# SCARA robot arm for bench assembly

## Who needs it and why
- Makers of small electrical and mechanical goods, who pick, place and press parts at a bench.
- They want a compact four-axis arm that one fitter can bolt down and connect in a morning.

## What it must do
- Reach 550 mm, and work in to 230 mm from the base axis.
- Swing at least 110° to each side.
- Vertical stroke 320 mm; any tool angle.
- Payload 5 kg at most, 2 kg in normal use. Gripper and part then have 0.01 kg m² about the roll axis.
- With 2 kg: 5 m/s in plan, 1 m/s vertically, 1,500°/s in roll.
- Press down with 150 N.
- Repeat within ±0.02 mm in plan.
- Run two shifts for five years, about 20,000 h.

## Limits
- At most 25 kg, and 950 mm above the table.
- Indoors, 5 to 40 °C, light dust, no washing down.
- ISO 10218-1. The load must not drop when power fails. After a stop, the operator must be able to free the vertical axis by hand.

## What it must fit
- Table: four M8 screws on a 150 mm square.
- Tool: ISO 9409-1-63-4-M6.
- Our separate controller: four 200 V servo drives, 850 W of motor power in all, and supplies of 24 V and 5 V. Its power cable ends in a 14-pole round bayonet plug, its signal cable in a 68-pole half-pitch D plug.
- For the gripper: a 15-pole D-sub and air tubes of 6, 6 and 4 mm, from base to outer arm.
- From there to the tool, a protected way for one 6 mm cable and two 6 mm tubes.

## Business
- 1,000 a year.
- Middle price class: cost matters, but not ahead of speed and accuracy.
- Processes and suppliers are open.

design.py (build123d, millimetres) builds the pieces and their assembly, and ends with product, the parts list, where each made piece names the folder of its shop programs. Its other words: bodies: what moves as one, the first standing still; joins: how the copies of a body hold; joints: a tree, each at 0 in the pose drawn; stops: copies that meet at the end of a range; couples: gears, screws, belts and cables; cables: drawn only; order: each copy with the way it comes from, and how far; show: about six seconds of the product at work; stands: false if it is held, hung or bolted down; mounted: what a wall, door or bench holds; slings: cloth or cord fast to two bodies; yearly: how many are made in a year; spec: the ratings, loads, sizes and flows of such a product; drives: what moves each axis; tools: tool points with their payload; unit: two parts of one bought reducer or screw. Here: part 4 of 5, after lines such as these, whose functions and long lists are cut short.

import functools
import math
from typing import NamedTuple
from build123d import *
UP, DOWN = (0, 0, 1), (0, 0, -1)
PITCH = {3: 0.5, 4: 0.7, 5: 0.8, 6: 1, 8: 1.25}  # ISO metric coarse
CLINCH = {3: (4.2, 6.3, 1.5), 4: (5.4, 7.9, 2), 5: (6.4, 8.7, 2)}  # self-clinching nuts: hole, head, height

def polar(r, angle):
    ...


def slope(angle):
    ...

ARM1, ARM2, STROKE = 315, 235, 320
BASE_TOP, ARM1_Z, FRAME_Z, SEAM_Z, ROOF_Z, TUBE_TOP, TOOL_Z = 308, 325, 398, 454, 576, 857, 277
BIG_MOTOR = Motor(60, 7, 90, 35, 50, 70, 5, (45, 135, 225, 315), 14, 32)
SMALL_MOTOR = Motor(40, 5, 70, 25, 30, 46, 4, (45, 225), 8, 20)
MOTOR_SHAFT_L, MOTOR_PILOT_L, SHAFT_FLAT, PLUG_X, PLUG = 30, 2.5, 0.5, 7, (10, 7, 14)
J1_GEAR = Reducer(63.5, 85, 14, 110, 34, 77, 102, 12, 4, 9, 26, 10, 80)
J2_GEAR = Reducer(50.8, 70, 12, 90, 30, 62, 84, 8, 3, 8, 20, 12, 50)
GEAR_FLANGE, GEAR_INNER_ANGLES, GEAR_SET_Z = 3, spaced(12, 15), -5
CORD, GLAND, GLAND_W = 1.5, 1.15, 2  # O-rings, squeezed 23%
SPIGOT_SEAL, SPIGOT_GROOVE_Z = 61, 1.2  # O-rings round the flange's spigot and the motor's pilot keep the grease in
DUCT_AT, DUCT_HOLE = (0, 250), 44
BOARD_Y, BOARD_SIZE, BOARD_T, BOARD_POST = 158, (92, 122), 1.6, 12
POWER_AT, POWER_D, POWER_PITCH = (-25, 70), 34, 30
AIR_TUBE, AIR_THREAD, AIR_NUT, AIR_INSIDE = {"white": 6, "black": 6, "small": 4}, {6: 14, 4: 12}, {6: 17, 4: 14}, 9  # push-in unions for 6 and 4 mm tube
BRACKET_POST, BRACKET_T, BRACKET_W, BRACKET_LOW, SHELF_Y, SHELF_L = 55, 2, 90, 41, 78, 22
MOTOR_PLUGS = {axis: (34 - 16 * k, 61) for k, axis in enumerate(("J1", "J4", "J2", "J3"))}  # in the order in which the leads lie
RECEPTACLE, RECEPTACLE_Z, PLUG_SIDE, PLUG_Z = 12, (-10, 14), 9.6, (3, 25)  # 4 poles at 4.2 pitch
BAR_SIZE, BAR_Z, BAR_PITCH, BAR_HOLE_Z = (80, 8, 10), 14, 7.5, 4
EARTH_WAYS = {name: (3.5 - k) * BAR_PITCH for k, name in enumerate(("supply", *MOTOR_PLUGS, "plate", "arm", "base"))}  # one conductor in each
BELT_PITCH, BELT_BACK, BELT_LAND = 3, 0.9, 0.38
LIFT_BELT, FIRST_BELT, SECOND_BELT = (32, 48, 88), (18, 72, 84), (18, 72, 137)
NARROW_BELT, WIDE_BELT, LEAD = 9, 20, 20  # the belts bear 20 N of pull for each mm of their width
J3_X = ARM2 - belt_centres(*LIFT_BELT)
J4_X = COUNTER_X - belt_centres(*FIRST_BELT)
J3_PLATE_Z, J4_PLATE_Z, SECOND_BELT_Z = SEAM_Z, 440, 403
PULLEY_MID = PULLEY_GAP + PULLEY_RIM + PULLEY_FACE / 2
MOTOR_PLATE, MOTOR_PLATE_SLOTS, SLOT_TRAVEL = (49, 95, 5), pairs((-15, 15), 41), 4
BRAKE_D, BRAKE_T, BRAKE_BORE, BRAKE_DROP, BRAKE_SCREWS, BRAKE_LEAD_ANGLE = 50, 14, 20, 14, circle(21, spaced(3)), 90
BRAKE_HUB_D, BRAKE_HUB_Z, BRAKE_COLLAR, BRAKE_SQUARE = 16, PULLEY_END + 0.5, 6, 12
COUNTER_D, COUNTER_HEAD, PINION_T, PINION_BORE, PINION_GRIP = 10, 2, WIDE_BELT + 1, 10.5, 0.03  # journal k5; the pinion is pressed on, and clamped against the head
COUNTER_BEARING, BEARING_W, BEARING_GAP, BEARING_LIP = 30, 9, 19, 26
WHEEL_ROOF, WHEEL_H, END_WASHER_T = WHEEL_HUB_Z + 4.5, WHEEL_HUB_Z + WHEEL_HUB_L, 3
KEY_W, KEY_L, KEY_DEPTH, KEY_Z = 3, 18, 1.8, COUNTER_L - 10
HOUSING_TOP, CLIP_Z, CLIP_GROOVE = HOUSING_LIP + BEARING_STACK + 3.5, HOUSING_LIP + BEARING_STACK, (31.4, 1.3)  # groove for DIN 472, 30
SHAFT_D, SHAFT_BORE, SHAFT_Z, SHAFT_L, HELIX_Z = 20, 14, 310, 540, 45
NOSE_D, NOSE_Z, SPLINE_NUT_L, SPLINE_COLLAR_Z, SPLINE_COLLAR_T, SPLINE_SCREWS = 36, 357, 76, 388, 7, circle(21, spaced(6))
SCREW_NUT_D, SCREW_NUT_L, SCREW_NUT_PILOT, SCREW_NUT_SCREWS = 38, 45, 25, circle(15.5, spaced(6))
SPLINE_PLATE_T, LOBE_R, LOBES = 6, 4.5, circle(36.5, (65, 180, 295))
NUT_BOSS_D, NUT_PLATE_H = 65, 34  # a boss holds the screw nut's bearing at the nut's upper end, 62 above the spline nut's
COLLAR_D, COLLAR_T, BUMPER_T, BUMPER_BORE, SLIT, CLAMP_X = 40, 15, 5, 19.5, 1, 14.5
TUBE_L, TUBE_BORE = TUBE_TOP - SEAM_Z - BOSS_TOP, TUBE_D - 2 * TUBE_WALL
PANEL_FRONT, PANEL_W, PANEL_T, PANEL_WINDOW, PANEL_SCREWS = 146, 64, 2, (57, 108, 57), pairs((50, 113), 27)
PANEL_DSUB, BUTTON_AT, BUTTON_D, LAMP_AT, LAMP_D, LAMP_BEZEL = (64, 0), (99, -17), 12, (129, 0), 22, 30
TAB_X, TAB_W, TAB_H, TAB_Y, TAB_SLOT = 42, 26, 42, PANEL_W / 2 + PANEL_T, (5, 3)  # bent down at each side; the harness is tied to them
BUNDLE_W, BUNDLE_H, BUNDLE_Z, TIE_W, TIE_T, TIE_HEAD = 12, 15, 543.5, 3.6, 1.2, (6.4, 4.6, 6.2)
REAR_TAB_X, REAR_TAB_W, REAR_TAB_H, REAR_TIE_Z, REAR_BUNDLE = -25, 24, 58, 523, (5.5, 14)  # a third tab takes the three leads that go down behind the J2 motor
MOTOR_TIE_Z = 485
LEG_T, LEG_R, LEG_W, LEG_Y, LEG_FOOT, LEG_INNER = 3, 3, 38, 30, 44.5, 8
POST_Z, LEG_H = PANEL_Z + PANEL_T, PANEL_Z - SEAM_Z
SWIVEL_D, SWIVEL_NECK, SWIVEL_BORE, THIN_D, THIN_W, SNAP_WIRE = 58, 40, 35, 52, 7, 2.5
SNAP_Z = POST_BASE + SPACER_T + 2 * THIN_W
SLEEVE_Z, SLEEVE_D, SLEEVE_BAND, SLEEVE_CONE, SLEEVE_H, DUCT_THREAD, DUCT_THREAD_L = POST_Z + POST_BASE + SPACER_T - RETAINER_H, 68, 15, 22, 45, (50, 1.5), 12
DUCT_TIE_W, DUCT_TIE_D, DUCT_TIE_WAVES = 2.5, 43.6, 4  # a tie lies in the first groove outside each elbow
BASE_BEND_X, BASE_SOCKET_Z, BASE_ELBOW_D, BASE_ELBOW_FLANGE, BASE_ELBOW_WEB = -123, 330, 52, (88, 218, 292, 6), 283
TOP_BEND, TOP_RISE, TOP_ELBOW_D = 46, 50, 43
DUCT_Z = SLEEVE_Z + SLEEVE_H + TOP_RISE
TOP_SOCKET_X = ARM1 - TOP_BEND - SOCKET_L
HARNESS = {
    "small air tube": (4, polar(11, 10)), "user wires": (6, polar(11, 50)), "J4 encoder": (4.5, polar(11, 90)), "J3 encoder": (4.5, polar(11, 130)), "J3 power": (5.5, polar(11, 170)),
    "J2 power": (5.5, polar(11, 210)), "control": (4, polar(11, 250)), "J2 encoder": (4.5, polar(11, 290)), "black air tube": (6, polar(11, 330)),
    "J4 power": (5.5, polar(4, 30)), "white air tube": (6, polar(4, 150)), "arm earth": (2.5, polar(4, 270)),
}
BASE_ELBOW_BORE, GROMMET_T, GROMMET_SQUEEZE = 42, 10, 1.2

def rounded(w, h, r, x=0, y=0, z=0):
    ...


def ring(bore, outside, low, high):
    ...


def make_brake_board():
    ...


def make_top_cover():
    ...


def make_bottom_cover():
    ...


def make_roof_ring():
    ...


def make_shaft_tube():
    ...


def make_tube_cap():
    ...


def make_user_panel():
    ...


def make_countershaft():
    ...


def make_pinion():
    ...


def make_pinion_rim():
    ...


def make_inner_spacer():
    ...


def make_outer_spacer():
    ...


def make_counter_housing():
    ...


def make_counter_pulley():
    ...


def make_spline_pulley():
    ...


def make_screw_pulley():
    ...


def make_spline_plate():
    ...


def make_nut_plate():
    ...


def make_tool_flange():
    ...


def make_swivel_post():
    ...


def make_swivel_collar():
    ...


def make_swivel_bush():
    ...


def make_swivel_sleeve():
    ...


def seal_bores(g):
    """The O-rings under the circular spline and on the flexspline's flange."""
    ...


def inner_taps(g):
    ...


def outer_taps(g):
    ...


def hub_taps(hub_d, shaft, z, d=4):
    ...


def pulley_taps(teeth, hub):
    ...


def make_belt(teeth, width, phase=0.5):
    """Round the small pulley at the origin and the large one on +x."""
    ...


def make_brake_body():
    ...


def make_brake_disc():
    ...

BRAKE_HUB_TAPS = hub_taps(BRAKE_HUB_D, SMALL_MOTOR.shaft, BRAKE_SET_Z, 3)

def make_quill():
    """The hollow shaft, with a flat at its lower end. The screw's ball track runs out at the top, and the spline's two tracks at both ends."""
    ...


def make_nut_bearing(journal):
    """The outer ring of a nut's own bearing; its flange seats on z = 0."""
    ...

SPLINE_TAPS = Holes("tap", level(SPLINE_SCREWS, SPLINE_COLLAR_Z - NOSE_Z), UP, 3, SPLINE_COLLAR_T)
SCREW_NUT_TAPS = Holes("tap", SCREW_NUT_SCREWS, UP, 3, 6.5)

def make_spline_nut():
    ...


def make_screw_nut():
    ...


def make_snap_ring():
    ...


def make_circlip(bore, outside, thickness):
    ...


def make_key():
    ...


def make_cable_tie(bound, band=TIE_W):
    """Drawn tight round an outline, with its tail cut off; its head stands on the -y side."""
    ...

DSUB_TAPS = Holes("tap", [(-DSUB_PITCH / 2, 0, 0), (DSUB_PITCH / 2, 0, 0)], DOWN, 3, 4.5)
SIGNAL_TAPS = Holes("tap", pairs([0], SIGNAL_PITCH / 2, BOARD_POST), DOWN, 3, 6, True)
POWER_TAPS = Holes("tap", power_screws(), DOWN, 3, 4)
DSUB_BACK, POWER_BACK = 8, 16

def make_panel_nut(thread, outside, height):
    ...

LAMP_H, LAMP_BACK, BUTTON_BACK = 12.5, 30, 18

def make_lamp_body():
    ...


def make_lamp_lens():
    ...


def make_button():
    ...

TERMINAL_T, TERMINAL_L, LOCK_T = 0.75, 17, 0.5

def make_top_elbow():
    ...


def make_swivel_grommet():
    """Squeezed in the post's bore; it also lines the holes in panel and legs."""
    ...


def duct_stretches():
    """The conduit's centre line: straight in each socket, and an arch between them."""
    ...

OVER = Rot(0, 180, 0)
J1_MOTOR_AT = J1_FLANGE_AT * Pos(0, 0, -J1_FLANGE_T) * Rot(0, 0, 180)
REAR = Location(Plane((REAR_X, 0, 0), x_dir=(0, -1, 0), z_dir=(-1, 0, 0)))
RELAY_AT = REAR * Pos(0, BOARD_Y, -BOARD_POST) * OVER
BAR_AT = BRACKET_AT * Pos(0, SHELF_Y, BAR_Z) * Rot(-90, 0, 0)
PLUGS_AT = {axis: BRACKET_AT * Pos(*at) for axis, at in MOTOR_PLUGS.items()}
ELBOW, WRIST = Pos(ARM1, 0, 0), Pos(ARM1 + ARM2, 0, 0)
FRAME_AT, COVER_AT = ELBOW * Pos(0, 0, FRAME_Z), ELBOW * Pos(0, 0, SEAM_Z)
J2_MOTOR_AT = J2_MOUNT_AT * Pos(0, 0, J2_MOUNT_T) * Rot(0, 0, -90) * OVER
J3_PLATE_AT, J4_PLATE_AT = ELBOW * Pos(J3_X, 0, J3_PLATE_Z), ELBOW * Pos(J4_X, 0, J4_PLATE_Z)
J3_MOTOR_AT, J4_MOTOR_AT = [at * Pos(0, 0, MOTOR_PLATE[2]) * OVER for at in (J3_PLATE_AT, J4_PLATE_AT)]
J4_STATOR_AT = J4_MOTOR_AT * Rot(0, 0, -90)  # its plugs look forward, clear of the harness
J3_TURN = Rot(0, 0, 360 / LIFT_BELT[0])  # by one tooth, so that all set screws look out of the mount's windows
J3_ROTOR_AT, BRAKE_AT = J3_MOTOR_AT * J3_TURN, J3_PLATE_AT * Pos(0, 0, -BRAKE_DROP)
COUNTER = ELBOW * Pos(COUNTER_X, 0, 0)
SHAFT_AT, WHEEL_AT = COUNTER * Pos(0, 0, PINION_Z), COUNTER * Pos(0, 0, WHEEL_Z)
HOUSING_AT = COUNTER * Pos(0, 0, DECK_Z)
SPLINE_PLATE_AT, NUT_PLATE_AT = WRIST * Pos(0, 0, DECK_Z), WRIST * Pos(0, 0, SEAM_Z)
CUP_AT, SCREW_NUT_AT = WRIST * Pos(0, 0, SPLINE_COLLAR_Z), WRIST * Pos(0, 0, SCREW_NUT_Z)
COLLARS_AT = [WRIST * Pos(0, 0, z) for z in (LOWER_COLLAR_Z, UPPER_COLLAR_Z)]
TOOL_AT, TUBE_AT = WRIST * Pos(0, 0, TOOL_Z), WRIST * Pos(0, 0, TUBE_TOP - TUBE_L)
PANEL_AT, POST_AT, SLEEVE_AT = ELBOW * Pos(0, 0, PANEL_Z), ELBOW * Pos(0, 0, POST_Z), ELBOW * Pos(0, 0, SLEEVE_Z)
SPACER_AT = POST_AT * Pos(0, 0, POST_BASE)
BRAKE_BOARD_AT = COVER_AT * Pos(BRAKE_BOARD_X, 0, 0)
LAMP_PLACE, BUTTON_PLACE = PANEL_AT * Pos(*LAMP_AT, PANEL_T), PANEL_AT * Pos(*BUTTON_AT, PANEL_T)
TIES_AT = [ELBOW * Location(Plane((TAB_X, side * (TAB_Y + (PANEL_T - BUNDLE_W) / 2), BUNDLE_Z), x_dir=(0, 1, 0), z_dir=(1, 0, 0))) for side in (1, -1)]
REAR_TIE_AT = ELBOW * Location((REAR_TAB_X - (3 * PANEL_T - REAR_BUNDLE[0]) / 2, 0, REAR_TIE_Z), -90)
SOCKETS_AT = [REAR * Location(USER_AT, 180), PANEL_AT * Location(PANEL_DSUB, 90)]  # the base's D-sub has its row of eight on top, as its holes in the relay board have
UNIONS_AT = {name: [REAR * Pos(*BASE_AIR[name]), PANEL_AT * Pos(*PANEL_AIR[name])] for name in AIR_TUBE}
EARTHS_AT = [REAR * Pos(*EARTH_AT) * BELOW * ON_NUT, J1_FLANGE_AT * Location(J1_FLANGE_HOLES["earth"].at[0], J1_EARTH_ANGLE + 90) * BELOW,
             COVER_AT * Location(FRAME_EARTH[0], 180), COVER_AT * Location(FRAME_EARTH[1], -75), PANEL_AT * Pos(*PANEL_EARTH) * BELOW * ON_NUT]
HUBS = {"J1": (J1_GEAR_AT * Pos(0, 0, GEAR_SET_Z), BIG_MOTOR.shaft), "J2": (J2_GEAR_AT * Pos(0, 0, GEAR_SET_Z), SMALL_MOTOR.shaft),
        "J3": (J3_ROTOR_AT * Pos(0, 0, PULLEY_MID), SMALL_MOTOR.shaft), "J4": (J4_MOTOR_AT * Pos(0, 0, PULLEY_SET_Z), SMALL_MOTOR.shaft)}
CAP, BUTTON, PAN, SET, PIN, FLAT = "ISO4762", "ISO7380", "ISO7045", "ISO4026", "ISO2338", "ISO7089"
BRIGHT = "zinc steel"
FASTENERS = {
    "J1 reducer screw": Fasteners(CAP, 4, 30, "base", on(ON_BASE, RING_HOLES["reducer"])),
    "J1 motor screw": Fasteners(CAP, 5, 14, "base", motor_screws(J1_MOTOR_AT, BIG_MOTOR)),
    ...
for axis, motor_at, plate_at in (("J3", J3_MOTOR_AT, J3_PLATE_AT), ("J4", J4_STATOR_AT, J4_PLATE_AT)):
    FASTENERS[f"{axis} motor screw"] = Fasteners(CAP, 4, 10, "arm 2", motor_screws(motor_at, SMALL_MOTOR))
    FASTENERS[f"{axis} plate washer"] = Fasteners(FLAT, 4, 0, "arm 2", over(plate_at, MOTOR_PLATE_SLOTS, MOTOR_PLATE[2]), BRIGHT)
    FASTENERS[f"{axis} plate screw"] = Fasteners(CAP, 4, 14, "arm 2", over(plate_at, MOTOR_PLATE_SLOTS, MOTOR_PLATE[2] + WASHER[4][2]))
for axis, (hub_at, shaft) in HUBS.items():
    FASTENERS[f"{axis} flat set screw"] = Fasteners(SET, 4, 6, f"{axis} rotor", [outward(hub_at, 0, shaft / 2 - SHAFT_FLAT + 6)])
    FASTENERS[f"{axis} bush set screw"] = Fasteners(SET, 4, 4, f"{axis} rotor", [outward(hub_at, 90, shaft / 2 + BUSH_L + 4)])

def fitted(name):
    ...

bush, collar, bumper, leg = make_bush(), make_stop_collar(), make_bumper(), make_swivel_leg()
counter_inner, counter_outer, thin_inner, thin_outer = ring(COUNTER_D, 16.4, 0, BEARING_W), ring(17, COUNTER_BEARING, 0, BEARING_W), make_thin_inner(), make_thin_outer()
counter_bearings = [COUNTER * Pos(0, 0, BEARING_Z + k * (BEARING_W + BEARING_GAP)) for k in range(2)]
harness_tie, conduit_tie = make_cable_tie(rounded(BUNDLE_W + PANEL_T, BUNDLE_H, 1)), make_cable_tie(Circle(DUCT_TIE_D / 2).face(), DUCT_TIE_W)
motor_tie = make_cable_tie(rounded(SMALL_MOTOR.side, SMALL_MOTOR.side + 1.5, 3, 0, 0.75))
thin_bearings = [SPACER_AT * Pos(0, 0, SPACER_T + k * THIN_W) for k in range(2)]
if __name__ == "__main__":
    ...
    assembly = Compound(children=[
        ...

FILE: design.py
        BRAKE_AT * make_brake_body(),  # Brake body-1
        BRAKE_AT * J3_TURN.inverse() * make_brake_disc(),  # Brake disc-1
        J3_PLATE_AT * Pos(0, 0, MOTOR_PLATE[2] - PULLEY_MID) * make_belt(LIFT_BELT, NARROW_BELT),  # J3 belt-1
        J4_PLATE_AT * Pos(0, 0, MOTOR_PLATE[2] - PULLEY_MID) * make_belt(FIRST_BELT, NARROW_BELT),  # J4 first belt-1
        COUNTER * Pos(0, 0, SECOND_BELT_Z) * make_belt(SECOND_BELT, WIDE_BELT, 0),  # J4 second belt-1
        HOUSING_AT * make_counter_housing(),  # Countershaft housing-1
        *[at * counter_outer for at in counter_bearings],  # Countershaft bearing outer
        *[at * counter_inner for at in counter_bearings],  # Countershaft bearing inner
        counter_bearings[0] * Pos(0, 0, BEARING_W) * make_inner_spacer(),  # Inner spacer-1
        counter_bearings[0] * Pos(0, 0, BEARING_W) * make_outer_spacer(),  # Outer spacer-1
        HOUSING_AT * Pos(0, 0, CLIP_Z) * make_circlip(25.4, CLIP_GROOVE[0], 1.2),  # Circlip-1
        SHAFT_AT * make_countershaft(),  # Countershaft-1
        SHAFT_AT * Rot(0, 0, 180 / SECOND_BELT[0]) * make_pinion(),  # Pinion-1
        SHAFT_AT * Pos(0, 0, PINION_T) * make_pinion_rim(),  # Pinion rim-1
        SHAFT_AT * Pos(COUNTER_D / 2 - KEY_DEPTH, 0, KEY_Z) * make_key(),  # Key-1
        WHEEL_AT * make_counter_pulley(),  # Countershaft pulley-1
        WHEEL_AT * ring(4.3, 16, WHEEL_H, WHEEL_H + END_WASHER_T),  # Pulley washer-1
        SPLINE_PLATE_AT * make_spline_plate(),  # Spline plate-1
        SPLINE_PLATE_AT * Pos(0, 0, SPLINE_PLATE_T) * make_nut_bearing(NOSE_D),  # Spline nut bearing-1
        WRIST * Pos(0, 0, NOSE_Z) * make_spline_nut(),  # Spline nut-1
        CUP_AT * make_spline_pulley(),  # Spline pulley-1
        NUT_PLATE_AT * make_nut_plate(),  # Nut plate-1
        NUT_PLATE_AT * Pos(0, 0, NUT_PLATE_H) * make_nut_bearing(SCREW_NUT_D),  # Screw nut bearing-1
        SCREW_NUT_AT * make_screw_nut(),  # Screw nut-1
        SCREW_NUT_AT * make_screw_pulley(),  # Screw pulley-1
        WRIST * Pos(0, 0, SHAFT_Z) * make_quill(),  # Ball screw spline shaft-1
        *[at * collar for at in COLLARS_AT],  # Stop collar
        *[at * Pos(0, 0, z) * bumper for at, z in zip(COLLARS_AT, (COLLAR_T, -BUMPER_T))],  # Bumper
        TOOL_AT * make_tool_flange(),  # Tool flange-1
        FRAME_AT * make_bottom_cover(),  # Bottom cover-1
        BRAKE_BOARD_AT * make_brake_board(),  # Brake board-1
        *[COVER_AT * Rot(0, 0, a) * leg for a in (0, 180)],  # Swivel leg
        POST_AT * make_swivel_post(),  # Swivel post-1
        POST_AT * make_roof_ring(),  # Roof ring-1
        *[at * harness_tie for at in TIES_AT],  # Harness tie
        REAR_TIE_AT * make_cable_tie(rounded(REAR_BUNDLE[1], REAR_BUNDLE[0] + PANEL_T, 1)),  # J2 lead tie-1
        PANEL_AT * Pos(0, 0, -LEG_T) * make_swivel_grommet(),  # Swivel grommet-1
        *[ELBOW * Pos(x, 0, MOTOR_TIE_Z) * motor_tie for x in (J3_X, J4_X)],  # Motor tie
        COVER_AT * make_top_cover(),  # Top cover-1
        TUBE_AT * make_shaft_tube(),  # Shaft tube-1
        TUBE_AT * Pos(0, 0, TUBE_L) * make_tube_cap(),  # Tube cap-1
        PANEL_AT * make_user_panel(),  # User panel-1
        LAMP_PLACE * make_lamp_body(),  # Lamp body-1
        LAMP_PLACE * make_lamp_lens(),  # Lamp lens-1
        PANEL_AT * Pos(*LAMP_AT) * OVER * make_panel_nut(LAMP_D, 28, 5),  # Lamp nut-1
        BUTTON_PLACE * make_button(),  # Brake button-1
        PANEL_AT * Pos(*BUTTON_AT) * OVER * make_panel_nut(BUTTON_D, 16, 3),  # Button nut-1
        SPACER_AT * make_swivel_collar(),  # Swivel collar-1
        *[at * thin_inner for at in thin_bearings],  # Swivel bearing inner
        *[at * thin_outer for at in thin_bearings],  # Swivel bearing outer
        POST_AT * Pos(0, 0, SNAP_Z + SNAP_WIRE / 2) * make_snap_ring(),  # Snap ring-1
        SLEEVE_AT * make_swivel_bush(),  # Swivel bush-1
        SLEEVE_AT * make_swivel_sleeve(),  # Swivel sleeve-1
        SLEEVE_AT * Pos(0, 0, SLEEVE_H) * make_top_elbow(),  # Threaded conduit elbow-1
        *fitted("J1 reducer screw"),  # J1 reducer screw
        *fitted("J1 motor screw"),  # J1 motor screw
        *fitted("J1 motor flange screw"),  # J1 motor flange screw
        *fitted("Ring dowel"),  # Ring dowel
        *fitted("Ring screw"),  # Ring screw
        *fitted("J1 stop bolt"),  # J1 stop bolt
        *fitted("Window screw"),  # Window screw
        *fitted("Plate screw"),  # Plate screw
        *fitted("Elbow screw"),  # Elbow screw
        *fitted("Post washer"),  # Post washer
        *fitted("Post screw"),  # Post screw
        *fitted("Relay board screw"),  # Relay board screw
        *fitted("Power socket screw"),  # Power socket screw
        *fitted("Monitor screw"),  # Monitor screw
        *fitted("Bracket post washer"),  # Bracket post washer
        *fitted("Bracket post screw"),  # Bracket post screw
        *fitted("Bracket screw"),  # Bracket screw
        *fitted("Earth bar screw"),  # Earth bar screw
        *fitted("Plate earth screw"),  # Plate earth screw
        *fitted("Base earth screw"),  # Base earth screw
        *fitted("J1 block screw"),  # J1 block screw
        *fitted("Shoulder washer"),  # Shoulder washer
        *fitted("Shoulder screw"),  # Shoulder screw
        *fitted("Shoulder cap screw"),  # Shoulder cap screw
        *fitted("J2 output washer"),  # J2 output washer
        *fitted("J2 output screw"),  # J2 output screw
        *fitted("Elbow cap screw"),  # Elbow cap screw
        *fitted("J2 stop bolt"),  # J2 stop bolt
        *fitted("J2 reducer screw"),  # J2 reducer screw
        *fitted("Frame dowel"),  # Frame dowel
        *fitted("J2 block screw"),  # J2 block screw
        *fitted("Frame screw"),  # Frame screw
        *fitted("J2 motor screw"),  # J2 motor screw
        *fitted("J2 motor flange screw"),  # J2 motor flange screw
        *fitted("Spline plate screw"),  # Spline plate screw
        *fitted("Spline nut screw"),  # Spline nut screw
        *fitted("Spline pulley screw"),  # Spline pulley screw
        *fitted("Housing washer"),  # Housing washer
        *fitted("Housing screw"),  # Housing screw
        *fitted("Counter pulley screw"),  # Counter pulley screw
        *fitted("Key set screw"),  # Key set screw
        *fitted("Nut plate dowel"),  # Nut plate dowel
        *fitted("Screw nut screw"),  # Screw nut screw
        *fitted("Screw pulley screw"),  # Screw pulley screw
        *fitted("Nut plate screw"),  # Nut plate screw
        *fitted("Brake screw"),  # Brake screw
        *fitted("Brake hub set screw"),  # Brake hub set screw
        *fitted("Collar screw"),  # Collar screw
        *fitted("Tool clamp screw"),  # Tool clamp screw
        *fitted("Tool set screw"),  # Tool set screw
        *fitted("Bottom cover screw"),  # Bottom cover screw
        *fitted("Brake board screw"),  # Brake board screw
        *fitted("Arm earth screw"),  # Arm earth screw
        *fitted("Panel earth screw"),  # Panel earth screw
        *fitted("Swivel post screw"),  # Swivel post screw
        *fitted("Leg screw"),  # Leg screw
        *fitted("Panel screw"),  # Panel screw
        *fitted("Cover screw"),  # Cover screw
        *fitted("Tube cap screw"),  # Tube cap screw
        *fitted("Swivel collar screw"),  # Swivel collar screw
        *fitted("Sleeve screw"),  # Sleeve screw
        *fitted("J3 motor screw"),  # J3 motor screw
        *fitted("J3 plate washer"),  # J3 plate washer
        *fitted("J3 plate screw"),  # J3 plate screw
        *fitted("J4 motor screw"),  # J4 motor screw
        *fitted("J4 plate washer"),  # J4 plate washer
        *fitted("J4 plate screw"),  # J4 plate screw
        *fitted("J1 flat set screw"),  # J1 flat set screw
        *fitted("J1 bush set screw"),  # J1 bush set screw
        *fitted("J2 flat set screw"),  # J2 flat set screw
        *fitted("J2 bush set screw"),  # J2 bush set screw
        *fitted("J3 flat set screw"),  # J3 flat set screw
        *fitted("J3 bush set screw"),  # J3 bush set screw
        *fitted("J4 flat set screw"),  # J4 flat set screw
        *fitted("J4 bush set screw"),  # J4 bush set screw
    ])


# The product

def made(material, finish):
    return {"material": material, "finish": finish}


def bought(name, material, finish, grams, *taps, **more):
    threads = [{"male": False, "d": h.d, "pitch": PITCH[h.d], "from": list(p), "to": list(Vector(p) + Vector(h.way) * h.depth)} for h in taps for p in h.at] + more.pop("threads", [])
    return {"bought": name, "material": material, "finish": finish, "grams": grams, **({"threads": threads} if threads else {}), **more}


def thread(male, d, pitch, low, high):
    return [{"male": male, "d": d, "pitch": pitch, "from": [0, 0, low], "to": [0, 0, high]}]


def motor(size, name, grams):
    parts = (("stator", "aluminium", "dark grey paint"), ("rotor", "steel", "bright steel"), ("encoder", "PBT-GF30", "black plastic"))
    return {f"{size} motor {part}": bought(name, material, finish, g) for (part, material, finish), g in zip(parts, grams)}


def o_ring(bore):
    return {"bought": f"ORING {bore}x{CORD}", "material": "rubber NBR"}


def reducer(axis, g, m, name, grams):
    parts = {"circular spline": [], "bearing inner ring": [inner_taps(g)], "bearing outer ring": [outer_taps(g)], "flexspline": [], "wave generator": hub_taps(g.hub_d, m.shaft, GEAR_SET_Z)}
    return {**{f"{axis} {part}": bought(name, "alloy steel", "bright steel", gram, *taps) for (part, taps), gram in zip(parts.items(), grams)},
            **{f"{axis} {side} O-ring": o_ring(bore) for side, bore in zip(("inner", "outer"), seal_bores(g))}}


def belt(teeth, width):
    return bought(f"timing belt 3GT, 3 mm pitch, glass cord, {width} wide, endless, {teeth[2] * BELT_PITCH} long, {teeth[2]} teeth", "rubber", "black rubber", round(teeth[2] * width * 0.0066, 1), flexible=True)


def pulley(teeth, grams, hub):
    return bought(f"timing pulley 3GT, {teeth} teeth, 9 mm belt, bore 8, {'with' if hub else 'no'} hub", "aluminium 6061", "aluminium", grams, *pulley_taps(teeth, hub))


def union(tube, finish):
    return bought(f"push-in bulkhead union for {tube} mm tube, M{AIR_THREAD[tube]}x1, 10 bar", "PBT-GF30", finish, 1.5 * tube, threads=thread(True, AIR_THREAD[tube], 1, 0, 15))


def panel_nut(d, pitch, height, material="aluminium", finish="aluminium"):
    return bought(f"panel nut M{d}x{pitch}", material, finish, 2, threads=thread(False, d, pitch, 0, height))


GREY, CREAM, ALLOY, CASTING, SHEET = "#d8d5d9 paint", "#e6c88f plastic", "aluminium 6061-T6", "aluminium A356", "steel DC01"
QUILL = f"ball screw spline 20 x 20, bore 14, {SHAFT_L} long, with rotary nuts, 11 kN"
BRAKE = f"spring-applied brake 0.6 N m, 24 V 6 W, {BRAKE_D} h8 x {BRAKE_T}, for a square hub of {BRAKE_SQUARE}"
THIN = "thin section bearing 40 x 52 x 7, radial, 3.4 kN, 6808"
MADE = {
    "Base": made(CASTING, GREY), "Arm 1": made(CASTING, GREY), "Arm 2 frame": made(CASTING, GREY),
    "Top cover": made("ABS", CREAM), "Bottom cover": made("ABS", CREAM), "Roof ring": made("ABS", CREAM), "Shoulder cap": made("ABS", "#1f3f8f plastic"),
    "Shaft tube": made("aluminium 6063-T6", "#e9e4e6 paint"), "Tube cap": made("acetal (POM)", "white plastic"), "Bumper": made("rubber NBR", "#8a4a1c rubber"),
    "Window cover": made(SHEET, GREY), "Elbow cap": made(SHEET, GREY), "Connector plate": made(SHEET, "#c9c5c6 zinc steel"),
    **{name: made(SHEET, BRIGHT) for name in ("Monitor cover", "User panel", "Plug bracket")}, "Motor plate": made("mild steel S235", BRIGHT), "Swivel leg": made("mild steel S235", BRIGHT),
    **{name: made(ALLOY, "aluminium") for name in ("J1 ring", "J1 motor flange", "J2 flange", "J2 motor flange", "Countershaft housing", "Countershaft pulley", "Pinion", "Pinion rim", "Inner spacer", "Outer spacer",
                                                   "Spline plate", "Spline pulley", "Nut plate", "Screw pulley", "Stop collar", "Tool flange", "Swivel post", "Swivel collar", "Swivel bush", "Swivel sleeve", "J3 motor mount")},
    "J1 stop block": made("steel C45", "#d9c66a zinc steel"), "J2 stop block": made("steel C45", "#d9c66a zinc steel"), "Countershaft": made("alloy steel 42CrMo4", "bright steel"),
    "Set screw bush": made("brass C360", "brass"), "Relay board": made("FR4", "green"), "Brake board": made("FR4", "green"),
}
BOUGHT = {
    **motor("Large", "AC servomotor 400 W 200 V, 1.27 N m, 5000 rpm, 60 square, with oil seal and absolute encoder", (1050, 400, 100)),
    **motor("Small", f"AC servomotor 150 W 200 V, 0.48 N m, 5000 rpm, 40 square, long shaft 8 x {MOTOR_SHAFT_L} with a flat, with oil seal and absolute encoder", (430, 130, 50)),
    **reducer("J1", J1_GEAR, BIG_MOTOR, "strain wave reducer, hat unit 25 with crossed roller bearing, 80 to 1, 63 N m", (250, 320, 340, 140, 200)),
    **reducer("J2", J2_GEAR, SMALL_MOTOR, "strain wave reducer, hat unit 20 with crossed roller bearing, 50 to 1, 25 N m", (160, 210, 220, 90, 120)),
    "Spigot O-ring": o_ring(SPIGOT_SEAL), "Motor O-ring": o_ring(BIG_MOTOR.pilot),
    "Ball screw spline shaft": bought(QUILL, "bearing steel 100Cr6", "bright steel", 615),
    "Spline nut": bought(QUILL, "bearing steel 100Cr6", "bright steel", 405, SPLINE_TAPS), "Spline nut bearing": bought(QUILL, "bearing steel 100Cr6", "bright steel", 190),
    "Screw nut": bought(QUILL, "bearing steel 100Cr6", "bright steel", 260, SCREW_NUT_TAPS), "Screw nut bearing": bought(QUILL, "bearing steel 100Cr6", "bright steel", 170),
    "Brake body": bought(BRAKE, "mild steel S235", BRIGHT, 140), "Brake disc": bought(BRAKE, "steel disc with linings", "dark grey steel", 9),
    "Brake hub": bought(f"square drive hub, {BRAKE_SQUARE} across flats, bore 8, for two set screws M3", "steel C45", "blackened steel", 10, *BRAKE_HUB_TAPS),
    "J3 motor pulley": pulley(LIFT_BELT[0], 22, False), "J4 motor pulley": pulley(FIRST_BELT[0], 9, True),
    "J3 belt": belt(LIFT_BELT, NARROW_BELT), "J4 first belt": belt(FIRST_BELT, NARROW_BELT), "J4 second belt": belt(SECOND_BELT, WIDE_BELT),
    "Countershaft bearing inner": {"bought": "BEARING 6200"}, "Countershaft bearing outer": {"bought": "BEARING 6200"},
    "Circlip": bought("bore circlip DIN 472 30 x 1.2, groove 31.4 x 1.3", "spring steel", "blackened steel", 2.1, flexible=True),
    "Key": bought(f"parallel key DIN 6885 A 3 x 3 x {KEY_L}", "steel C45", "bright steel", 1.2), "Pulley washer": bought(f"shaft end washer M4, 16 x {END_WASHER_T}", "steel", BRIGHT, 4.4),
    "Swivel bearing inner": bought(THIN, "bearing steel 100Cr6", "bright steel", 14), "Swivel bearing outer": bought(THIN, "bearing steel 100Cr6", "bright steel", 19),
    "Snap ring": bought("round wire snap ring DIN 7993 A40, on a shaft 40, wire 2.5", "spring steel", "blackened steel", 4.6, flexible=True),
    "Conduit": bought(f"corrugated flexible conduit hose, nominal 42, {round(duct_stretches().length, -1):.0f} long", "PA6", "#26262a plastic", 110, flexible=True),
    "Flanged conduit elbow": bought("conduit elbow 90 deg, flanged, with latches, nominal 42", "PA6", "#232326 plastic", 110),
    "Threaded conduit elbow": bought("conduit elbow 90 deg, M50x1.5, with latches, nominal 42", "PA6", "#232326 plastic", 85, threads=thread(True, *DUCT_THREAD, -DUCT_THREAD_L, 0)),

    "Base cable grommet": bought(f"slit multi-hole cable grommet, strain relief for {len(HARNESS)} leads, in a bore of {BASE_ELBOW_BORE}", "rubber NBR", "black rubber", 14),
    "Swivel grommet": bought(f"slit multi-hole cable grommet with a collar, strain relief for {len(HARNESS)} leads, in a bore of {SWIVEL_BORE}", "rubber NBR", "black rubber", 15),
    **{name: bought(f"cable tie {TIE_W} x {length}, nylon, 180 N", "PA6", "white plastic", grams, flexible=True)
       for name, length, grams in (("Harness tie", 140, 0.4), ("J2 lead tie", 140, 0.3), ("Motor tie", 200, 0.9))},
    "Conduit tie": bought(f"cable tie {DUCT_TIE_W} x 200, nylon, 80 N", "PA6", "black plastic", 0.5, flexible=True),
    "Motor receptacle": bought("wire connector, snap-in panel receptacle, 4 poles, 4.2 pitch, keyed, 600 V 9 A", "PA6 V0", "white plastic", 3),
    "Motor plug": bought("wire connector, latching plug, 4 poles, 4.2 pitch, keyed, 600 V 9 A", "PA6 V0", "white plastic", 2.5),
    "Earth bar": bought(f"earth terminal bar, {len(EARTH_WAYS)} ways with clamp screws, 0.5 to 6 mm2", "brass", "brass", 48),
    "Bracket post": bought(f"brass post, hexagon 7 x {BRACKET_POST}, tapped M4 at both ends", "brass", "nickel", 14, threads=thread(False, 4, 0.7, 0, 10) + thread(False, 4, 0.7, BRACKET_POST, BRACKET_POST - 10)),
    "Power socket": bought("circular bayonet connector, panel socket, 14 poles, 250 V 10 A", "zinc", "#3f4436 paint", 45, POWER_TAPS),
    "Signal socket": bought("half-pitch D connector, board socket, 68 poles, 1 A", "zinc", "nickel", 22, SIGNAL_TAPS),
    "User socket": bought("D-sub connector DA-15, panel socket, 30 V 1 A", "steel", "#b9a45c zinc steel", 9, DSUB_TAPS),
    "User board socket": bought("D-sub connector DA-15, upright board socket, 30 V 1 A", "steel", "#b9a45c zinc steel", 10, DSUB_TAPS),
    "Jack screw": bought("D-sub jack screw M3 x 6, 5 across flats", "brass", "nickel", 1, threads=thread(True, 3, 0.5, -6, 0)),
    "Board post": bought("brass board post, hexagon 5.5 x 12, tapped M3 right through", "brass", "brass", 2.1, threads=thread(False, 3, 0.5, 0, 6) + thread(False, 3, 0.5, BOARD_POST, 6)),
    **{f"Clinch nut M{d}": {"bought": f"CLINCH M{d}"} for d in CLINCH},
    "Earth terminal": bought("earth lug with a ring for M4 and a bare crimp barrel, 2.5 mm2", "copper, tinned", "tin", 0.6),
    "Lock washer": bought("serrated lock washer DIN 6798 A 4.3, 8 x 0.5", "spring steel", BRIGHT, 0.2),
    "Blanking plug": bought("hole plug 16 mm, flat head 20, panel 0.8 to 3.2", "PA6", "black plastic", 1, flexible=True),
    "White air union": union(6, "#e4e0da plastic"), "Black air union": union(6, "black plastic"), "Small air union": union(4, "black plastic"),
    "Large union nut": panel_nut(14, 1, 5), "Small union nut": panel_nut(12, 1, 5), "Lamp nut": panel_nut(LAMP_D, 1, 5, "PA6", "black plastic"), "Button nut": panel_nut(BUTTON_D, 0.75, 3),
    "Lamp body": bought("signal lamp 22 mm, LED, 24 V 20 mA", "PA6", "chrome", 18, threads=thread(True, LAMP_D, 1, -14, 0)),
    "Lamp lens": bought("signal lamp 22 mm, LED, 24 V 20 mA", "PC", "#e8770e plastic", 3),
    "Brake button": bought("panel push button 12 mm, momentary, 24 V 1 A", "PC", "white plastic", 6, threads=thread(True, BUTTON_D, 0.75, -9, 0)),
    **{name: {"bought": f"{f.standard} {'' if f.standard == PIN else 'M'}{f.d}{f'x{f.length}' if f.length else ''}", "finish": f.finish} for name, f in FASTENERS.items()},
}


def copies(*names):
    """A piece's name stands for its first copy, or for all copies of a fastener; (name, 2, 3) for those copies."""
    out = []
    for name in names:
        name, *numbers = name if isinstance(name, tuple) else (name, *range(1, 1 + len(FASTENERS[name].places) if name in FASTENERS else 2))
        out += [f"{name}-{n}" for n in numbers]
    return out


def body(name, *names):
    return {name: copies(*names, *[n for n, f in FASTENERS.items() if f.body == name])}


def put(way, travel, *names):
    return {"put": [n for name in names for n in ([name] if name[0] == "@" else copies(name))], "from": list(way), "travel": travel}


def drive_in(*names, travel=0):
    """Screws, washers and pins, each along its own axis; those that come the same way share a step."""
    steps = []
    for name in names:
        f, ways = FASTENERS[name], {}
        for copy, at in zip(copies(name), f.places):
            ways.setdefault(tuple(round(v, 6) + 0 for v in at.z_axis.direction), []).append(copy)
        steps += [{"put": these, "from": list(way), "travel": travel or f.length + 25} for way, these in ways.items()]
    return steps


def lock_hub(axis):
    number = list(HUBS).index(axis) + 1
    return [put(FASTENERS[f"{axis} bush set screw"].places[0].z_axis.direction, 30, ("Set screw bush", number)), *drive_in(f"{axis} bush set screw", f"{axis} flat set screw")]


def group(name, first, *steps):
    return {"group": name, "steps": [{"put": copies(*first)}, *steps]}


def looped(name):
    """The belts are endless, and are slipped over their pulleys, not wound."""
    return {"put": copies(name), "in_place": "wound"}


def tied(*names):
    return {"put": copies(*names), "in_place": "tied"}


def small_motor(number):
    return [(f"Small motor {part}", number) for part in ("stator", "rotor", "encoder")]


def gear_unit(axis):
    return [f"{axis} {part}" for part in ("circular spline", "bearing inner ring", "bearing outer ring", "flexspline")]


def air_unions(number, out):
    """They go in from behind, and are tightened from the front."""
    back, parts = [-v for v in out], [(name, number) for name in ("White air union", "Black air union", "Small air union")]
    return [put(back, 40, *parts), put(out, 40, ("Large union nut", number, number + 2), ("Small union nut", number))]


def earth_lugs(way, screw, *numbers):
    return [put(way, 20, ("Earth terminal", *numbers)), put(way, 20, ("Lock washer", *numbers)), *drive_in(screw)]


FRONT, BACK = (1, 0, 0), (-1, 0, 0)
IN_PLATE, IN_PANEL, IN_BRACKET = copies(("Clinch nut M3", 1, 2), ("Clinch nut M4", 1), ("Clinch nut M5", 1, 2, 3, 4)), copies(("Clinch nut M4", 2, 3, 4, 5, 6)), copies(("Clinch nut M4", 7, 8))
ORDER = [
    {"put": ["Base-1"]},
    group("J1 motor", ["J1 motor flange"], put(UP, 20, "Spigot O-ring"), put(DOWN, 20, "Motor O-ring"),
          put(DOWN, 60, "Large motor stator", "Large motor rotor", "Large motor encoder"), *drive_in("J1 motor screw", travel=140), put(UP, 40, "J1 wave generator"), *lock_hub("J1")),
    group("J1 drive", ["J1 ring"], put(UP, 20, "J1 inner O-ring"), put(UP, 30, *gear_unit("J1")), *drive_in("J1 reducer screw"), put(DOWN, 60, "@J1 motor"), *drive_in("J1 motor flange screw", travel=160),
          *earth_lugs(DOWN, "Base earth screw", 2)),
    *drive_in("Ring dowel"), put(UP, 160, "@J1 drive"), *drive_in("Ring screw", "J1 stop bolt"), put(FRONT, 30, "Window cover"), *drive_in("Window screw"),
    group("arm 1", ["Arm 1"], put(DOWN, 30, "J1 stop block"), *drive_in("J1 block screw")),
    put(UP, 20, "J1 outer O-ring"), put(UP, 60, "@arm 1"), *drive_in("Shoulder washer", "Shoulder screw"), put(UP, 20, "Shoulder cap"), *drive_in("Shoulder cap screw", "J2 stop bolt"),
    group("J2 reducer", ["J2 flange"], put(DOWN, 20, "J2 inner O-ring"), put(DOWN, 30, *gear_unit("J2")), *drive_in("J2 reducer screw", "Frame dowel"), put(DOWN, 20, "J2 outer O-ring")),
    put(UP, 50, "@J2 reducer"), *drive_in("J2 output washer", "J2 output screw"), put(DOWN, 20, "Elbow cap"), *drive_in("Elbow cap screw"),
    group("frame", ["Arm 2 frame"], put(DOWN, 30, "J2 stop block"), *drive_in("J2 block screw")),
    put(UP, 40, "@frame"), *drive_in("Frame screw", travel=70),
    group("J2 motor", ["J2 motor flange"], put(UP, 60, *small_motor(1)), *drive_in("J2 motor screw", travel=110), put(DOWN, 40, "J2 wave generator"), *lock_hub("J2")),
    put(UP, 90, "@J2 motor"), *drive_in("J2 motor flange screw", travel=120),
    # The frame's bore centres the spline nut; its plate is tightened last.
    put(UP, 60, "Spline plate"), put(UP, 110, "Spline nut", "Spline nut bearing"), *drive_in("Spline nut screw", "Spline plate screw", travel=60),
    put(DOWN, 60, "Spline pulley"), *drive_in("Spline pulley screw", travel=45),
    group("pinion", ["Countershaft"], put(UP, 90, "Pinion"), put(UP, 70, "Pinion rim")),
    group("countershaft", ["Countershaft housing"], put(UP, 50, ("Countershaft bearing inner", 1), ("Countershaft bearing outer", 1)), put(UP, 40, "Outer spacer"), put(UP, 40, "Inner spacer"),
          put(UP, 30, ("Countershaft bearing inner", 2), ("Countershaft bearing outer", 2)), put(UP, 20, "Circlip"), put(DOWN, 70, "@pinion"), put(FRONT, 30, "Key") | {"path": [[3, 0, 0], [0, 0, 30]]}),
    put(UP, 80, "@countershaft"), looped("J4 second belt"), *drive_in("Housing washer", "Housing screw", travel=60),
    put(UP, 60, "Countershaft pulley"), put(UP, 30, "Pulley washer"), *drive_in("Counter pulley screw", "Key set screw"),
    group("J4 motor", ["Motor plate"], put(UP, 60, *small_motor(3)), *drive_in("J4 motor screw", travel=110), put(DOWN, 40, "J4 motor pulley"), *lock_hub("J4")),
    put(UP, 110, "@J4 motor"), looped("J4 first belt"), *drive_in("J4 plate washer", "J4 plate screw"),
    group("J3 motor", ["J3 motor mount"], put(UP, 60, *small_motor(2)), *drive_in("J3 motor screw", travel=110), put(DOWN, 40, "J3 motor pulley"), *lock_hub("J3"),
          put(DOWN, 30, "Brake hub"), *drive_in("Brake hub set screw"), looped("J3 belt"), put(DOWN, 30, "Brake body", "Brake disc"), *drive_in("Brake screw")),
    put(UP, 100, "@J3 motor"), *drive_in("Nut plate dowel"),
    # The screw nut never leaves its shaft: plate and pulley go on over the lower end, whose open tracks then slide into the spline nut.
    group("quill", ["Ball screw spline shaft", "Screw nut", "Screw nut bearing"], put(DOWN, 180, "Nut plate"), *drive_in("Screw nut screw", travel=45),
          put(DOWN, 160, "Screw pulley"), *drive_in("Screw pulley screw"), put(UP, 40, ("Bumper", 2)), put(UP, 40, ("Stop collar", 2))),
    put(UP, 280, "@quill"), *drive_in("Nut plate screw", "J3 plate washer", "J3 plate screw"),
    put(DOWN, 120, "Bottom cover"), *drive_in("Bottom cover screw"), put(DOWN, 70, ("Bumper", 1)), put(DOWN, 70, ("Stop collar", 1)), *drive_in("Collar screw"),
    put(DOWN, 60, "Tool flange"), *drive_in("Tool set screw", "Tool clamp screw"),
    put(UP, 60, "Brake board"), *drive_in("Brake board screw"), *earth_lugs(UP, "Arm earth screw", 3, 4),
    # The harness comes finished and tested. Its base ends are staggered, and their plugs, none over 26 x 13, go up through the post one by one; the slit grommet is laid round it and pushed in.
    group("user panel", ["User panel"], {"put": IN_PANEL, "from": list(DOWN), "travel": 20}, *earth_lugs(DOWN, "Panel earth screw", 5), put(DOWN, 40, "User socket"), put(UP, 40, ("Jack screw", 3, 4)),
          *air_unions(2, UP), put(UP, 30, "Brake button"), put(DOWN, 30, "Button nut"),
          put(UP, 40, "Lamp body", "Lamp lens"), put(DOWN, 40, "Lamp nut"), put(UP, 20, "Roof ring"), put(UP, 20, "Swivel post"), put(DOWN, 20, ("Swivel leg", 1, 2)), *drive_in("Swivel post screw", travel=130),
          put(DOWN, 130, "Swivel grommet")),
    put(UP, 110, "@user panel"), *drive_in("Leg screw"), put(UP, 50, "Swivel collar"), *drive_in("Swivel collar screw"),
    group("sleeve", ["Swivel sleeve"], *[put(DOWN, 35, ("Swivel bearing inner", k), ("Swivel bearing outer", k)) for k in (2, 1)], put(DOWN, 25, "Swivel bush"), *drive_in("Sleeve screw")),
    put(UP, 45, "@sleeve"), put(UP, 30, "Snap ring"),
    # With arm 2 open, the leads are plugged in and tied.
    tied(("Harness tie", 1, 2)), tied("J2 lead tie"), tied(("Motor tie", 1, 2)),
    # Cover, elbow and conduit are threaded on over the base ends, and the lower grommet is laid round the leads after they have passed the base's elbow.
    group("top cover", ["Top cover"], put(UP, 30, "Shaft tube"), put(UP, 20, "Tube cap"), *drive_in("Tube cap screw")),
    put(UP, 400, "@top cover"), *drive_in("Cover screw", "Panel screw"), put(UP, 30, "Threaded conduit elbow"),
    group("relay board", ["Relay board"], put(BACK, 20, "Signal socket", "User board socket")),
    group("plug bracket", ["Plug bracket"], {"put": IN_BRACKET, "from": list(DOWN), "travel": 40}, put(FRONT, 30, ("Motor receptacle", 1, 2, 3, 4)),
          put(UP, 20, "Earth bar"), put(UP, 20, ("Lock washer", 6, 7)), *drive_in("Earth bar screw")),
    group("connector plate", ["Connector plate"], {"put": IN_PLATE, "from": list(FRONT), "travel": 20}, *air_unions(1, BACK), put(FRONT, 40, "Power socket"), put(BACK, 20, "Blanking plug", "Monitor cover"),
          *earth_lugs(FRONT, "Plate earth screw", 1), put(FRONT, 30, ("Board post", 1, 2, 3, 4)), *drive_in("Power socket screw", "Monitor screw", "Post washer", "Post screw"),
          put(FRONT, 40, "@relay board"), put(BACK, 30, ("Jack screw", 1, 2, 5, 6)), *drive_in("Relay board screw"),
          put(FRONT, 30, ("Bracket post", 1, 2)), *drive_in("Bracket post washer", "Bracket post screw"), put(FRONT, 40, "@plug bracket"), *drive_in("Bracket screw"),
          put(BACK, 30, "Flanged conduit elbow"), *drive_in("Elbow screw", travel=70), put(UP, 40, "Base cable grommet"), put(UP, 40, "Conduit"), put(FRONT, 30, ("Motor plug", 1, 2, 3, 4))),
    # The leads are plugged in with the plate held 100 out, for which J1's three have a loop each. Closing it pushes the conduit into the upper elbow, where it latches.
    put(BACK, 100, "@connector plate"), *drive_in("Plate screw"), tied(("Conduit tie", 1, 2)),
]


def route(points, radius):
    """Points and directions along straight runs with rounded corners; each point is (body, place)."""
    spots = [Vector(p) for _, p in points]
    ways = [(b - a).normalized() for a, b in zip(spots, spots[1:])]
    out = [(points[0][0], spots[0], ways[0])]
    for (name, _), corner, before, after in zip(points[1:], spots[1:], ways, ways[1:]):
        back = radius * slope(before.get_angle(after) / 2)
        out += [(name, corner - before * back, before), (name, corner + after * back, after)] if back > 0.01 else [(name, corner, before)]
    out.append((points[-1][0], spots[-1], ways[-1]))
    return [[name, [round(v, 2) for v in p], [round(v, 4) for v in way]] for k, (name, p, way) in enumerate(out) if k == 0 or (p - out[k - 1][1]).length > 0.5]


def cable(name, d, finish, where, *points):
    return {"name": name, "d": d, "finish": finish, "through": route([(where, p) for p in points], 3.2 * d)}


def harness(name, finish, start, drop, *onward):
    """From its plug in the base, up between board and motor, through the conduit, down the swivel to the height drop, and on through arm 2.
    Its lane is where it lies at rest: nothing holds it between the two grommets."""
    (d, (side, out)), path = HARNESS[name], duct_stretches()
    riser, mouth, (foot, knee, joined) = RISER_X - out, DUCT_AT[1] - out, TO_LANE[name]
    lower = route([("base", p) for p in [start, (foot, *start[1:]), (foot, *knee), (riser, side, joined), (riser, side, mouth), (BASE_BEND_X - out, side, mouth), (BASE_BEND_X - out, side, BASE_SOCKET_Z)]], 3.2 * d)
    arch = [["base" if s < 0.5 else "swivel", [round(v, 2) for v in path @ s + Vector(-(path % s).Z, 0, (path % s).X) * out + Vector(0, side, 0)], [round(v, 4) for v in path % s]] for s in (0.24, 0.49, 0.75)]
    upper = route([("swivel", p) for p in [(TOP_SOCKET_X, side, DUCT_Z + out), (ARM1 + out, side, DUCT_Z + out), (ARM1 + out, side, SLEEVE_Z + SLEEVE_H)]], TOP_BEND + out)
    inside = route([("arm 2", (ARM1 + px, py, pz)) for px, py, pz in [(out, side, POST_Z + GROMMET_T), (out, side, drop), *onward]], 3.2 * d)
    return {"name": name, "d": d, "finish": finish, "through": lower + arch + upper + inside}


def spot(at, x, y, z):
    return tuple((at * Pos(x, y, z)).position)


def plug(at, m, signal=False):
    return spot(at, PLUG_X if signal else -PLUG_X, -m.side / 2 - PLUG[1] / 2, -m.length - signal * (2 + PLUG[2]))


def in_arm(point):
    return (point[0] - ARM1, *point[1:])


def by_rear_tab(name, y, *onward):
    """Down behind the J2 motor, against the rear tab and through its tie."""
    x = REAR_TAB_X - PANEL_T + HARNESS[name][0] / 2
    return [557, (x, y, REAR_TIE_Z + 12), (x, y, REAR_TIE_Z - 9), *onward]


def by_tab(y, z, leave):
    """Out to its place in the bundle on a tab, and along that as far as leave."""
    return [z, (TAB_X - 2, y, z), (leave, y, z)]


def square_to(end, z):
    return [(*end[:2], z), end]


RISER_X, HEADER_H = -44, 7
# Each lead's way to its lane behind the board: the x at which it turns up, the (y, z) at which it bends toward the lane, and the height at which it is there
TO_LANE = {
    "J2 power": (13, (-56, 121), 215), "J3 power": (19, (-17, 85), 181), "J4 power": (13, (14, 85), 197), "arm earth": (-4, (-16, 99), 197),
    "J2 encoder": (-44, (10, 184), 242), "J3 encoder": (-50, (-2, 197), 225), "J4 encoder": (-50, (7, 202), 218), "control": (-50, (-25, 150), 217),
    "user wires": (-45, (29, 161), 216), "white air tube": (-44, (-5, 177), 221), "black air tube": (-43, (16, 185), 231), "small air tube": (-63, (-19, 96), 198),
}
INNER, OUTER = TAB_Y - 9, TAB_Y - 3  # the columns of a bundle, and its rows
HIGH, LOW, WIRES = BUNDLE_Z + 4.5, BUNDLE_Z - 1.5, BUNDLE_Z - 6.2
# Headers on the boards, as (x, y) on the board
RELAY_HEADERS = {"control": (-26, -28), "J1": (-16, -15), "J2": (-7, -1), "J3": (2, 13), "J4": (11, 27), "user": (0, -38)}
BRAKE_HEADERS = {"control": (6, 0), "brake": (6, 18), "button": (6, -18), "lamp": (-6, -18)}
header = {name: spot(RELAY_AT, *at, BOARD_T + HEADER_H) for name, at in RELAY_HEADERS.items()}
tail_header = {name: in_arm(spot(BRAKE_BOARD_AT, *at, BOARD_T + HEADER_H)) for name, at in BRAKE_HEADERS.items()}
pole = {name: spot(REAR * Pos(*POWER_AT), *polar(9, a), -POWER_BACK) for name, a in (("J1", 190), ("J4", 255), ("J2", 315), ("J3", 15), ("supply", 100))}
way_in, way_out = [{name: spot(BAR_AT, x, side * BAR_SIZE[1] / 2, BAR_HOLE_Z) for name, x in EARTH_WAYS.items()} for side in (1, -1)]  # the earth bar, from the plate's side and from inside
plug_end = {axis: spot(at, 0, 0, PLUG_Z[1]) for axis, at in PLUGS_AT.items()}
earth, earth_bend = [[spot(at, TERMINAL_L + run, 0, 2.2) for at in EARTHS_AT] for run in (0, 10)]
air = {name: [spot(at, 0, 0, -AIR_INSIDE) for at in places] for name, places in UNIONS_AT.items()}
user = spot(SOCKETS_AT[1], 0, 0, -DSUB_BACK)
j1_power, j1_signal = plug(J1_MOTOR_AT, BIG_MOTOR), plug(J1_MOTOR_AT, BIG_MOTOR, True)
(j2_power, j2_signal), (j3_power, j3_signal), (j4_power, j4_signal) = [[in_arm(plug(at, SMALL_MOTOR, signal)) for signal in (False, True)] for at in (J2_MOTOR_AT, J3_MOTOR_AT, J4_STATOR_AT)]
brake_lead = in_arm(spot(BRAKE_AT, *polar(BRAKE_D / 2 + 3, BRAKE_LEAD_ANGLE), -BRAKE_T / 2))
lamp, button = in_arm(spot(LAMP_PLACE, 0, 0, -LAMP_BACK)), in_arm(spot(BUTTON_PLACE, 0, 0, -BUTTON_BACK))
ON_MOTOR, BY_WALL = SMALL_MOTOR.side / 2 + 0.75, MOTOR_PLATE[1] / 2 + 2.5
POWER, SIGNAL, EARTH = "black rubber", "dark grey plastic", "green plastic"


def twin(name, *points):
    """Two wires in arm 2, side by side; each point has the way (x, y) in which they lie apart."""
    return [cable(f"{name} {pole}", 1.5, f"{colour} plastic", "arm 2", *[(ARM1 + x + u * shift, y + v * shift, z) for (x, y, z), (u, v) in points])
            for pole, colour, shift in (("plus", "red", -1.25), ("minus", "blue", 1.25))]


def across(*points):
    return [(p, (0, 1)) for p in points]


def along(*points):
    return [(p, (1, 0)) for p in points]


def from_tail(name, lane, column, *points):
    """From a header on the brake board, between the swivel's legs and through a bundle."""
    x, y, z = tail_header[name]
    return twin(name, *across((x, y, z), (x, y, WIRES - 12), (-LEG_W / 2 - 5, lane, WIRES), (LEG_W / 2 + 5, lane, WIRES), (TAB_X - 5, column, WIRES), *points))


def brake_wires():
    """They stay with the frame: above the belts, up through the tie on the J4 motor, down through that on the J3 motor, and along the wall outside its mount."""
    (x, y, z), lane, low, high = tail_header["brake"], ON_MOTOR + 2.75, MOTOR_TIE_Z - 11, MOTOR_TIE_Z + 14
    return twin("brake", *across((x, y, z), (x, y, low), (-LEG_W, lane, low), (J4_X - 15, lane, low)), *along((J4_X, ON_MOTOR, low), (J4_X, ON_MOTOR, high)), *across((J4_X + 15, lane, high), (J3_X - 15, lane, high)),
                *along(*[(J3_X, y, z) for y, z in ((ON_MOTOR, high), (ON_MOTOR, low), (BY_WALL, J3_PLATE_Z + 10), (BY_WALL, brake_lead[2]))], brake_lead))


def pigtails(axis):
    """A receptacle's three phases come from the power socket, and its earth from a way of its own in the bar."""
    (x, y, z), (x0, y0, z0), way = spot(PLUGS_AT[axis], 0, 0, RECEPTACLE_Z[0]), pole[axis], way_in[axis]
    return [cable(f"{axis} phases", 3.6, POWER, "base", pole[axis], (x0 + 7.5, y0, z0), (x - 7.5, y, z - 1.5), (x, y, z - 1.5)),
            cable(f"{axis} earth", 2, EARTH, "base", (x, y, z + 2.5), (x - 7, y, z + 2.5), (x - 7, *way[1:]), way)]


# Rails, all from the controller in its cabinet, which also holds the mains breaker, the 24 V fuse, the drives with an overload trip
# for each motor, and the two-channel stop circuit; a stop cuts motor power and opens the relay of the BRAKE line, so that the brake closes.
#   200 V three-phase, by 12 poles of the power socket and a plug on the bracket for each motor: J1 2.8 A (8.5 peak) on 4 x 0.75 mm2;
#       J2, J3, J4 1.3 A (4 peak) each on 4 x 0.5 mm2.
#   5 V 0.4 A, by the signal socket and the relay board: four absolute encoders, each on a screened cable with its data pair
#       and the 3.6 V of the board's lithium cell, which keeps the turn counts; a diode and 1 k guard the cell, a fuse the 5 V.
#       The cell is changed with the power off: a capacitor of 0.47 F holds the counts for 35 minutes, and a spare cell in J8 for longer.
#       Each screen ends on pin 6 of its plug; from there the board joins it to four pins of the signal socket and, by its posts, to the earthed plate.
#   24 V 0.3 A, by the signal socket, relay board, control cable and brake board, on three lines: BRAKE, switched, for the J3 brake
#       (0.25 A); +24V, which no stop cuts, for the release button alone, so that the shaft can be freed after a stop; and LAMP (20 mA).
#       No two plugs on the brake board are alike: JST XH with 4 poles for the control cable, 2 for the brake and 3 for the button, and JST PH for the lamp.
#   Earth: from the power socket to the earth bar, and from a way each to the four motors, the connector plate, the J1 motor flange in the base
#       and the frame of arm 2; from a second screw on that frame to the user panel. No lug or way takes more than one conductor.
#   For the user: 15 wires from the D-sub in arm 2 to a plug on the relay board, which carries the base's D-sub, and three air tubes between the unions.
CABLES = [
    cable("J1 power", 6, POWER, "base", plug_end["J1"], (58, *plug_end["J1"][1:]), (58, j1_power[1], 150), (*j1_power[:2], 150), j1_power),
    cable("J1 encoder", 4.5, SIGNAL, "base", header["J1"], (-55, *header["J1"][1:]), (-25, -32, 143), (40, -32, 143), (40, 15, 128), (*j1_signal[:2], 128), j1_signal),
    harness("J2 power", POWER, plug_end["J2"], *by_rear_tab("J2 power", -4.25, *square_to(j2_power, j2_power[2] + 10))),
    harness("J3 power", POWER, plug_end["J3"], *by_tab(-OUTER, LOW, 100), (130, -OUTER - 3, HIGH), (j3_power[0], -OUTER - 3, HIGH), j3_power),
    harness("J4 power", POWER, plug_end["J4"], *by_tab(INNER, LOW, 53), *square_to(j4_power, LOW)),
    harness("J2 encoder", SIGNAL, header["J2"], *by_rear_tab("J2 encoder", 4.75, *square_to(j2_signal, j2_signal[2] + 4))),
    harness("J3 encoder", SIGNAL, header["J3"], *by_tab(-OUTER, HIGH, 95), (125, -OUTER, j3_signal[2] + 15), *square_to(j3_signal, j3_signal[2] + 15)),
    harness("J4 encoder", SIGNAL, header["J4"], *by_tab(-INNER, HIGH, 53), *square_to(j4_signal, HIGH)),
    harness("control", SIGNAL, header["control"], *by_rear_tab("control", 0.5, (REAR_TAB_X, 0.5, REAR_TIE_Z - 17), *square_to(tail_header["control"], SEAM_Z + 27))),
    harness("user wires", SIGNAL, header["user"], HIGH, (TAB_X - 4, INNER, HIGH), (PANEL_DSUB[0] - 4, INNER, HIGH), in_arm(user)),
    harness("white air tube", "white plastic", air["white"][0], *by_tab(-INNER, LOW, 56), *square_to(in_arm(air["white"][1]), LOW)),
    harness("black air tube", "black plastic", air["black"][0], *by_tab(OUTER, LOW, 76), *square_to(in_arm(air["black"][1]), LOW)),
    harness("small air tube", "black plastic", air["small"][0], *by_tab(OUTER, HIGH, 63), *square_to(in_arm(air["small"][1]), HIGH)),
    harness("arm earth", EARTH, way_out["arm"], *by_tab(INNER, WIRES, 56), (74, earth[2][1], 495), (74, *earth[2][1:]), in_arm(earth[2])),
    *[lead for axis in MOTOR_PLUGS for lead in pigtails(axis)],
    cable("earth", 2.5, EARTH, "base", pole["supply"], (-62, *pole["supply"][1:]), (-50, *way_in["supply"][1:]), way_in["supply"]),
    cable("plate earth", 2.5, EARTH, "base", earth[0], (earth[0][0], -23, earth[0][2]), (-50, -23, earth[0][2]), (-50, -23, way_in["plate"][2]), (-32, *way_in["plate"][1:]), way_in["plate"]),
    cable("base earth", 2.5, EARTH, "base", way_out["base"], (50, *way_out["base"][1:]), (45, -45, 165), (*earth_bend[1][:2], 190), earth_bend[1], earth[1]),
    cable("panel earth", 2.5, EARTH, "arm 2", earth[3], earth_bend[3], (*earth_bend[3][:2], 480), (earth_bend[4][0] - 12, 36, 510), (earth_bend[4][0], 36, 540), earth_bend[4], earth[4]),
    *brake_wires(),
    *from_tail("button", -16.5, -INNER, (80, -INNER, WIRES), *square_to(button, WIRES)),
    *from_tail("lamp", -21, -OUTER, (100, -OUTER, WIRES), *square_to(lamp, WIRES - 5)),
]


def hinge(name, on_body, moves, x, z, **more):
    return {"name": name, "type": "hinge", "on": on_body, "moves": moves, "at": [x, 0, z], "axis": list(UP), **more}


def belt_stage(follows, drive, large, small, belt_name):
    return {"follows": follows, "drive": drive, "between": copies(small, large), "belt": f"{belt_name}-1"}


J4_RATIO = FIRST_BELT[1] / FIRST_BELT[0] * SECOND_BELT[1] / SECOND_BELT[0]
product = {
    "name": "SCARA robot arm, 550 reach, 320 stroke",
    "yearly": 1000,
    "pieces": {**{name: {"folder": name.lower().replace(" ", "_"), **piece} for name, piece in MADE.items()}, **BOUGHT},
    "bodies": {
        **body("base", "Base"),
        **body("J1 rotor", "Large motor rotor", "J1 wave generator", ("Set screw bush", 1)),
        **body("arm 1", "Arm 1", "J1 stop block", "Shoulder cap", "Elbow cap", *[f"{axis} {part}" for axis in ("J1", "J2") for part in ("bearing outer ring", "flexspline", "outer O-ring")]),
        **body("arm 2", "Arm 2 frame", "J2 flange", "J2 motor flange", "J2 circular spline", "J2 bearing inner ring", "J2 inner O-ring", "J2 stop block", ("Small motor stator", 1, 2, 3), ("Small motor encoder", 1, 2, 3),
               "J3 motor mount", "Motor plate", "Brake body", "J3 belt", "J4 first belt", "J4 second belt", "Countershaft housing", ("Countershaft bearing outer", 1, 2), "Outer spacer", "Circlip",
               "Spline plate", "Spline nut bearing", "Nut plate", "Screw nut bearing", "Bottom cover", "Brake board", ("Earth terminal", 3, 4, 5), ("Lock washer", 3, 4, 5), ("Clinch nut M4", 2, 3, 4, 5, 6),
               ("Swivel leg", 1, 2), "Swivel post", "Roof ring", ("Harness tie", 1, 2), "J2 lead tie", ("Motor tie", 1, 2), "Swivel grommet", "Swivel collar",
               ("Swivel bearing inner", 1, 2), "Snap ring", "Top cover", "Shaft tube", "Tube cap", "User panel", "Lamp body", "Lamp lens", "Lamp nut", "Brake button", "Button nut",
               "User socket", ("Jack screw", 3, 4), ("White air union", 2), ("Black air union", 2), ("Small air union", 2), ("Large union nut", 2, 4), ("Small union nut", 2)),
        **body("J2 rotor", ("Small motor rotor", 1), "J2 wave generator", ("Set screw bush", 2)),
        **body("J3 rotor", ("Small motor rotor", 2), "J3 motor pulley", "Brake hub", "Brake disc", ("Set screw bush", 3)),
        **body("J4 rotor", ("Small motor rotor", 3), "J4 motor pulley", ("Set screw bush", 4)),
        **body("countershaft", "Countershaft", "Pinion", "Pinion rim", "Inner spacer", ("Countershaft bearing inner", 1, 2), "Key", "Countershaft pulley", "Pulley washer"),
        **body("screw nut", "Screw nut", "Screw pulley"),
        **body("spline nut", "Spline nut", "Spline pulley"),
        **body("quill", "Ball screw spline shaft", ("Stop collar", 1, 2), ("Bumper", 1, 2), "Tool flange"),
        **body("swivel", "Swivel sleeve", "Swivel bush", ("Swivel bearing outer", 1, 2), "Threaded conduit elbow", ("Conduit tie", 2)),
    },
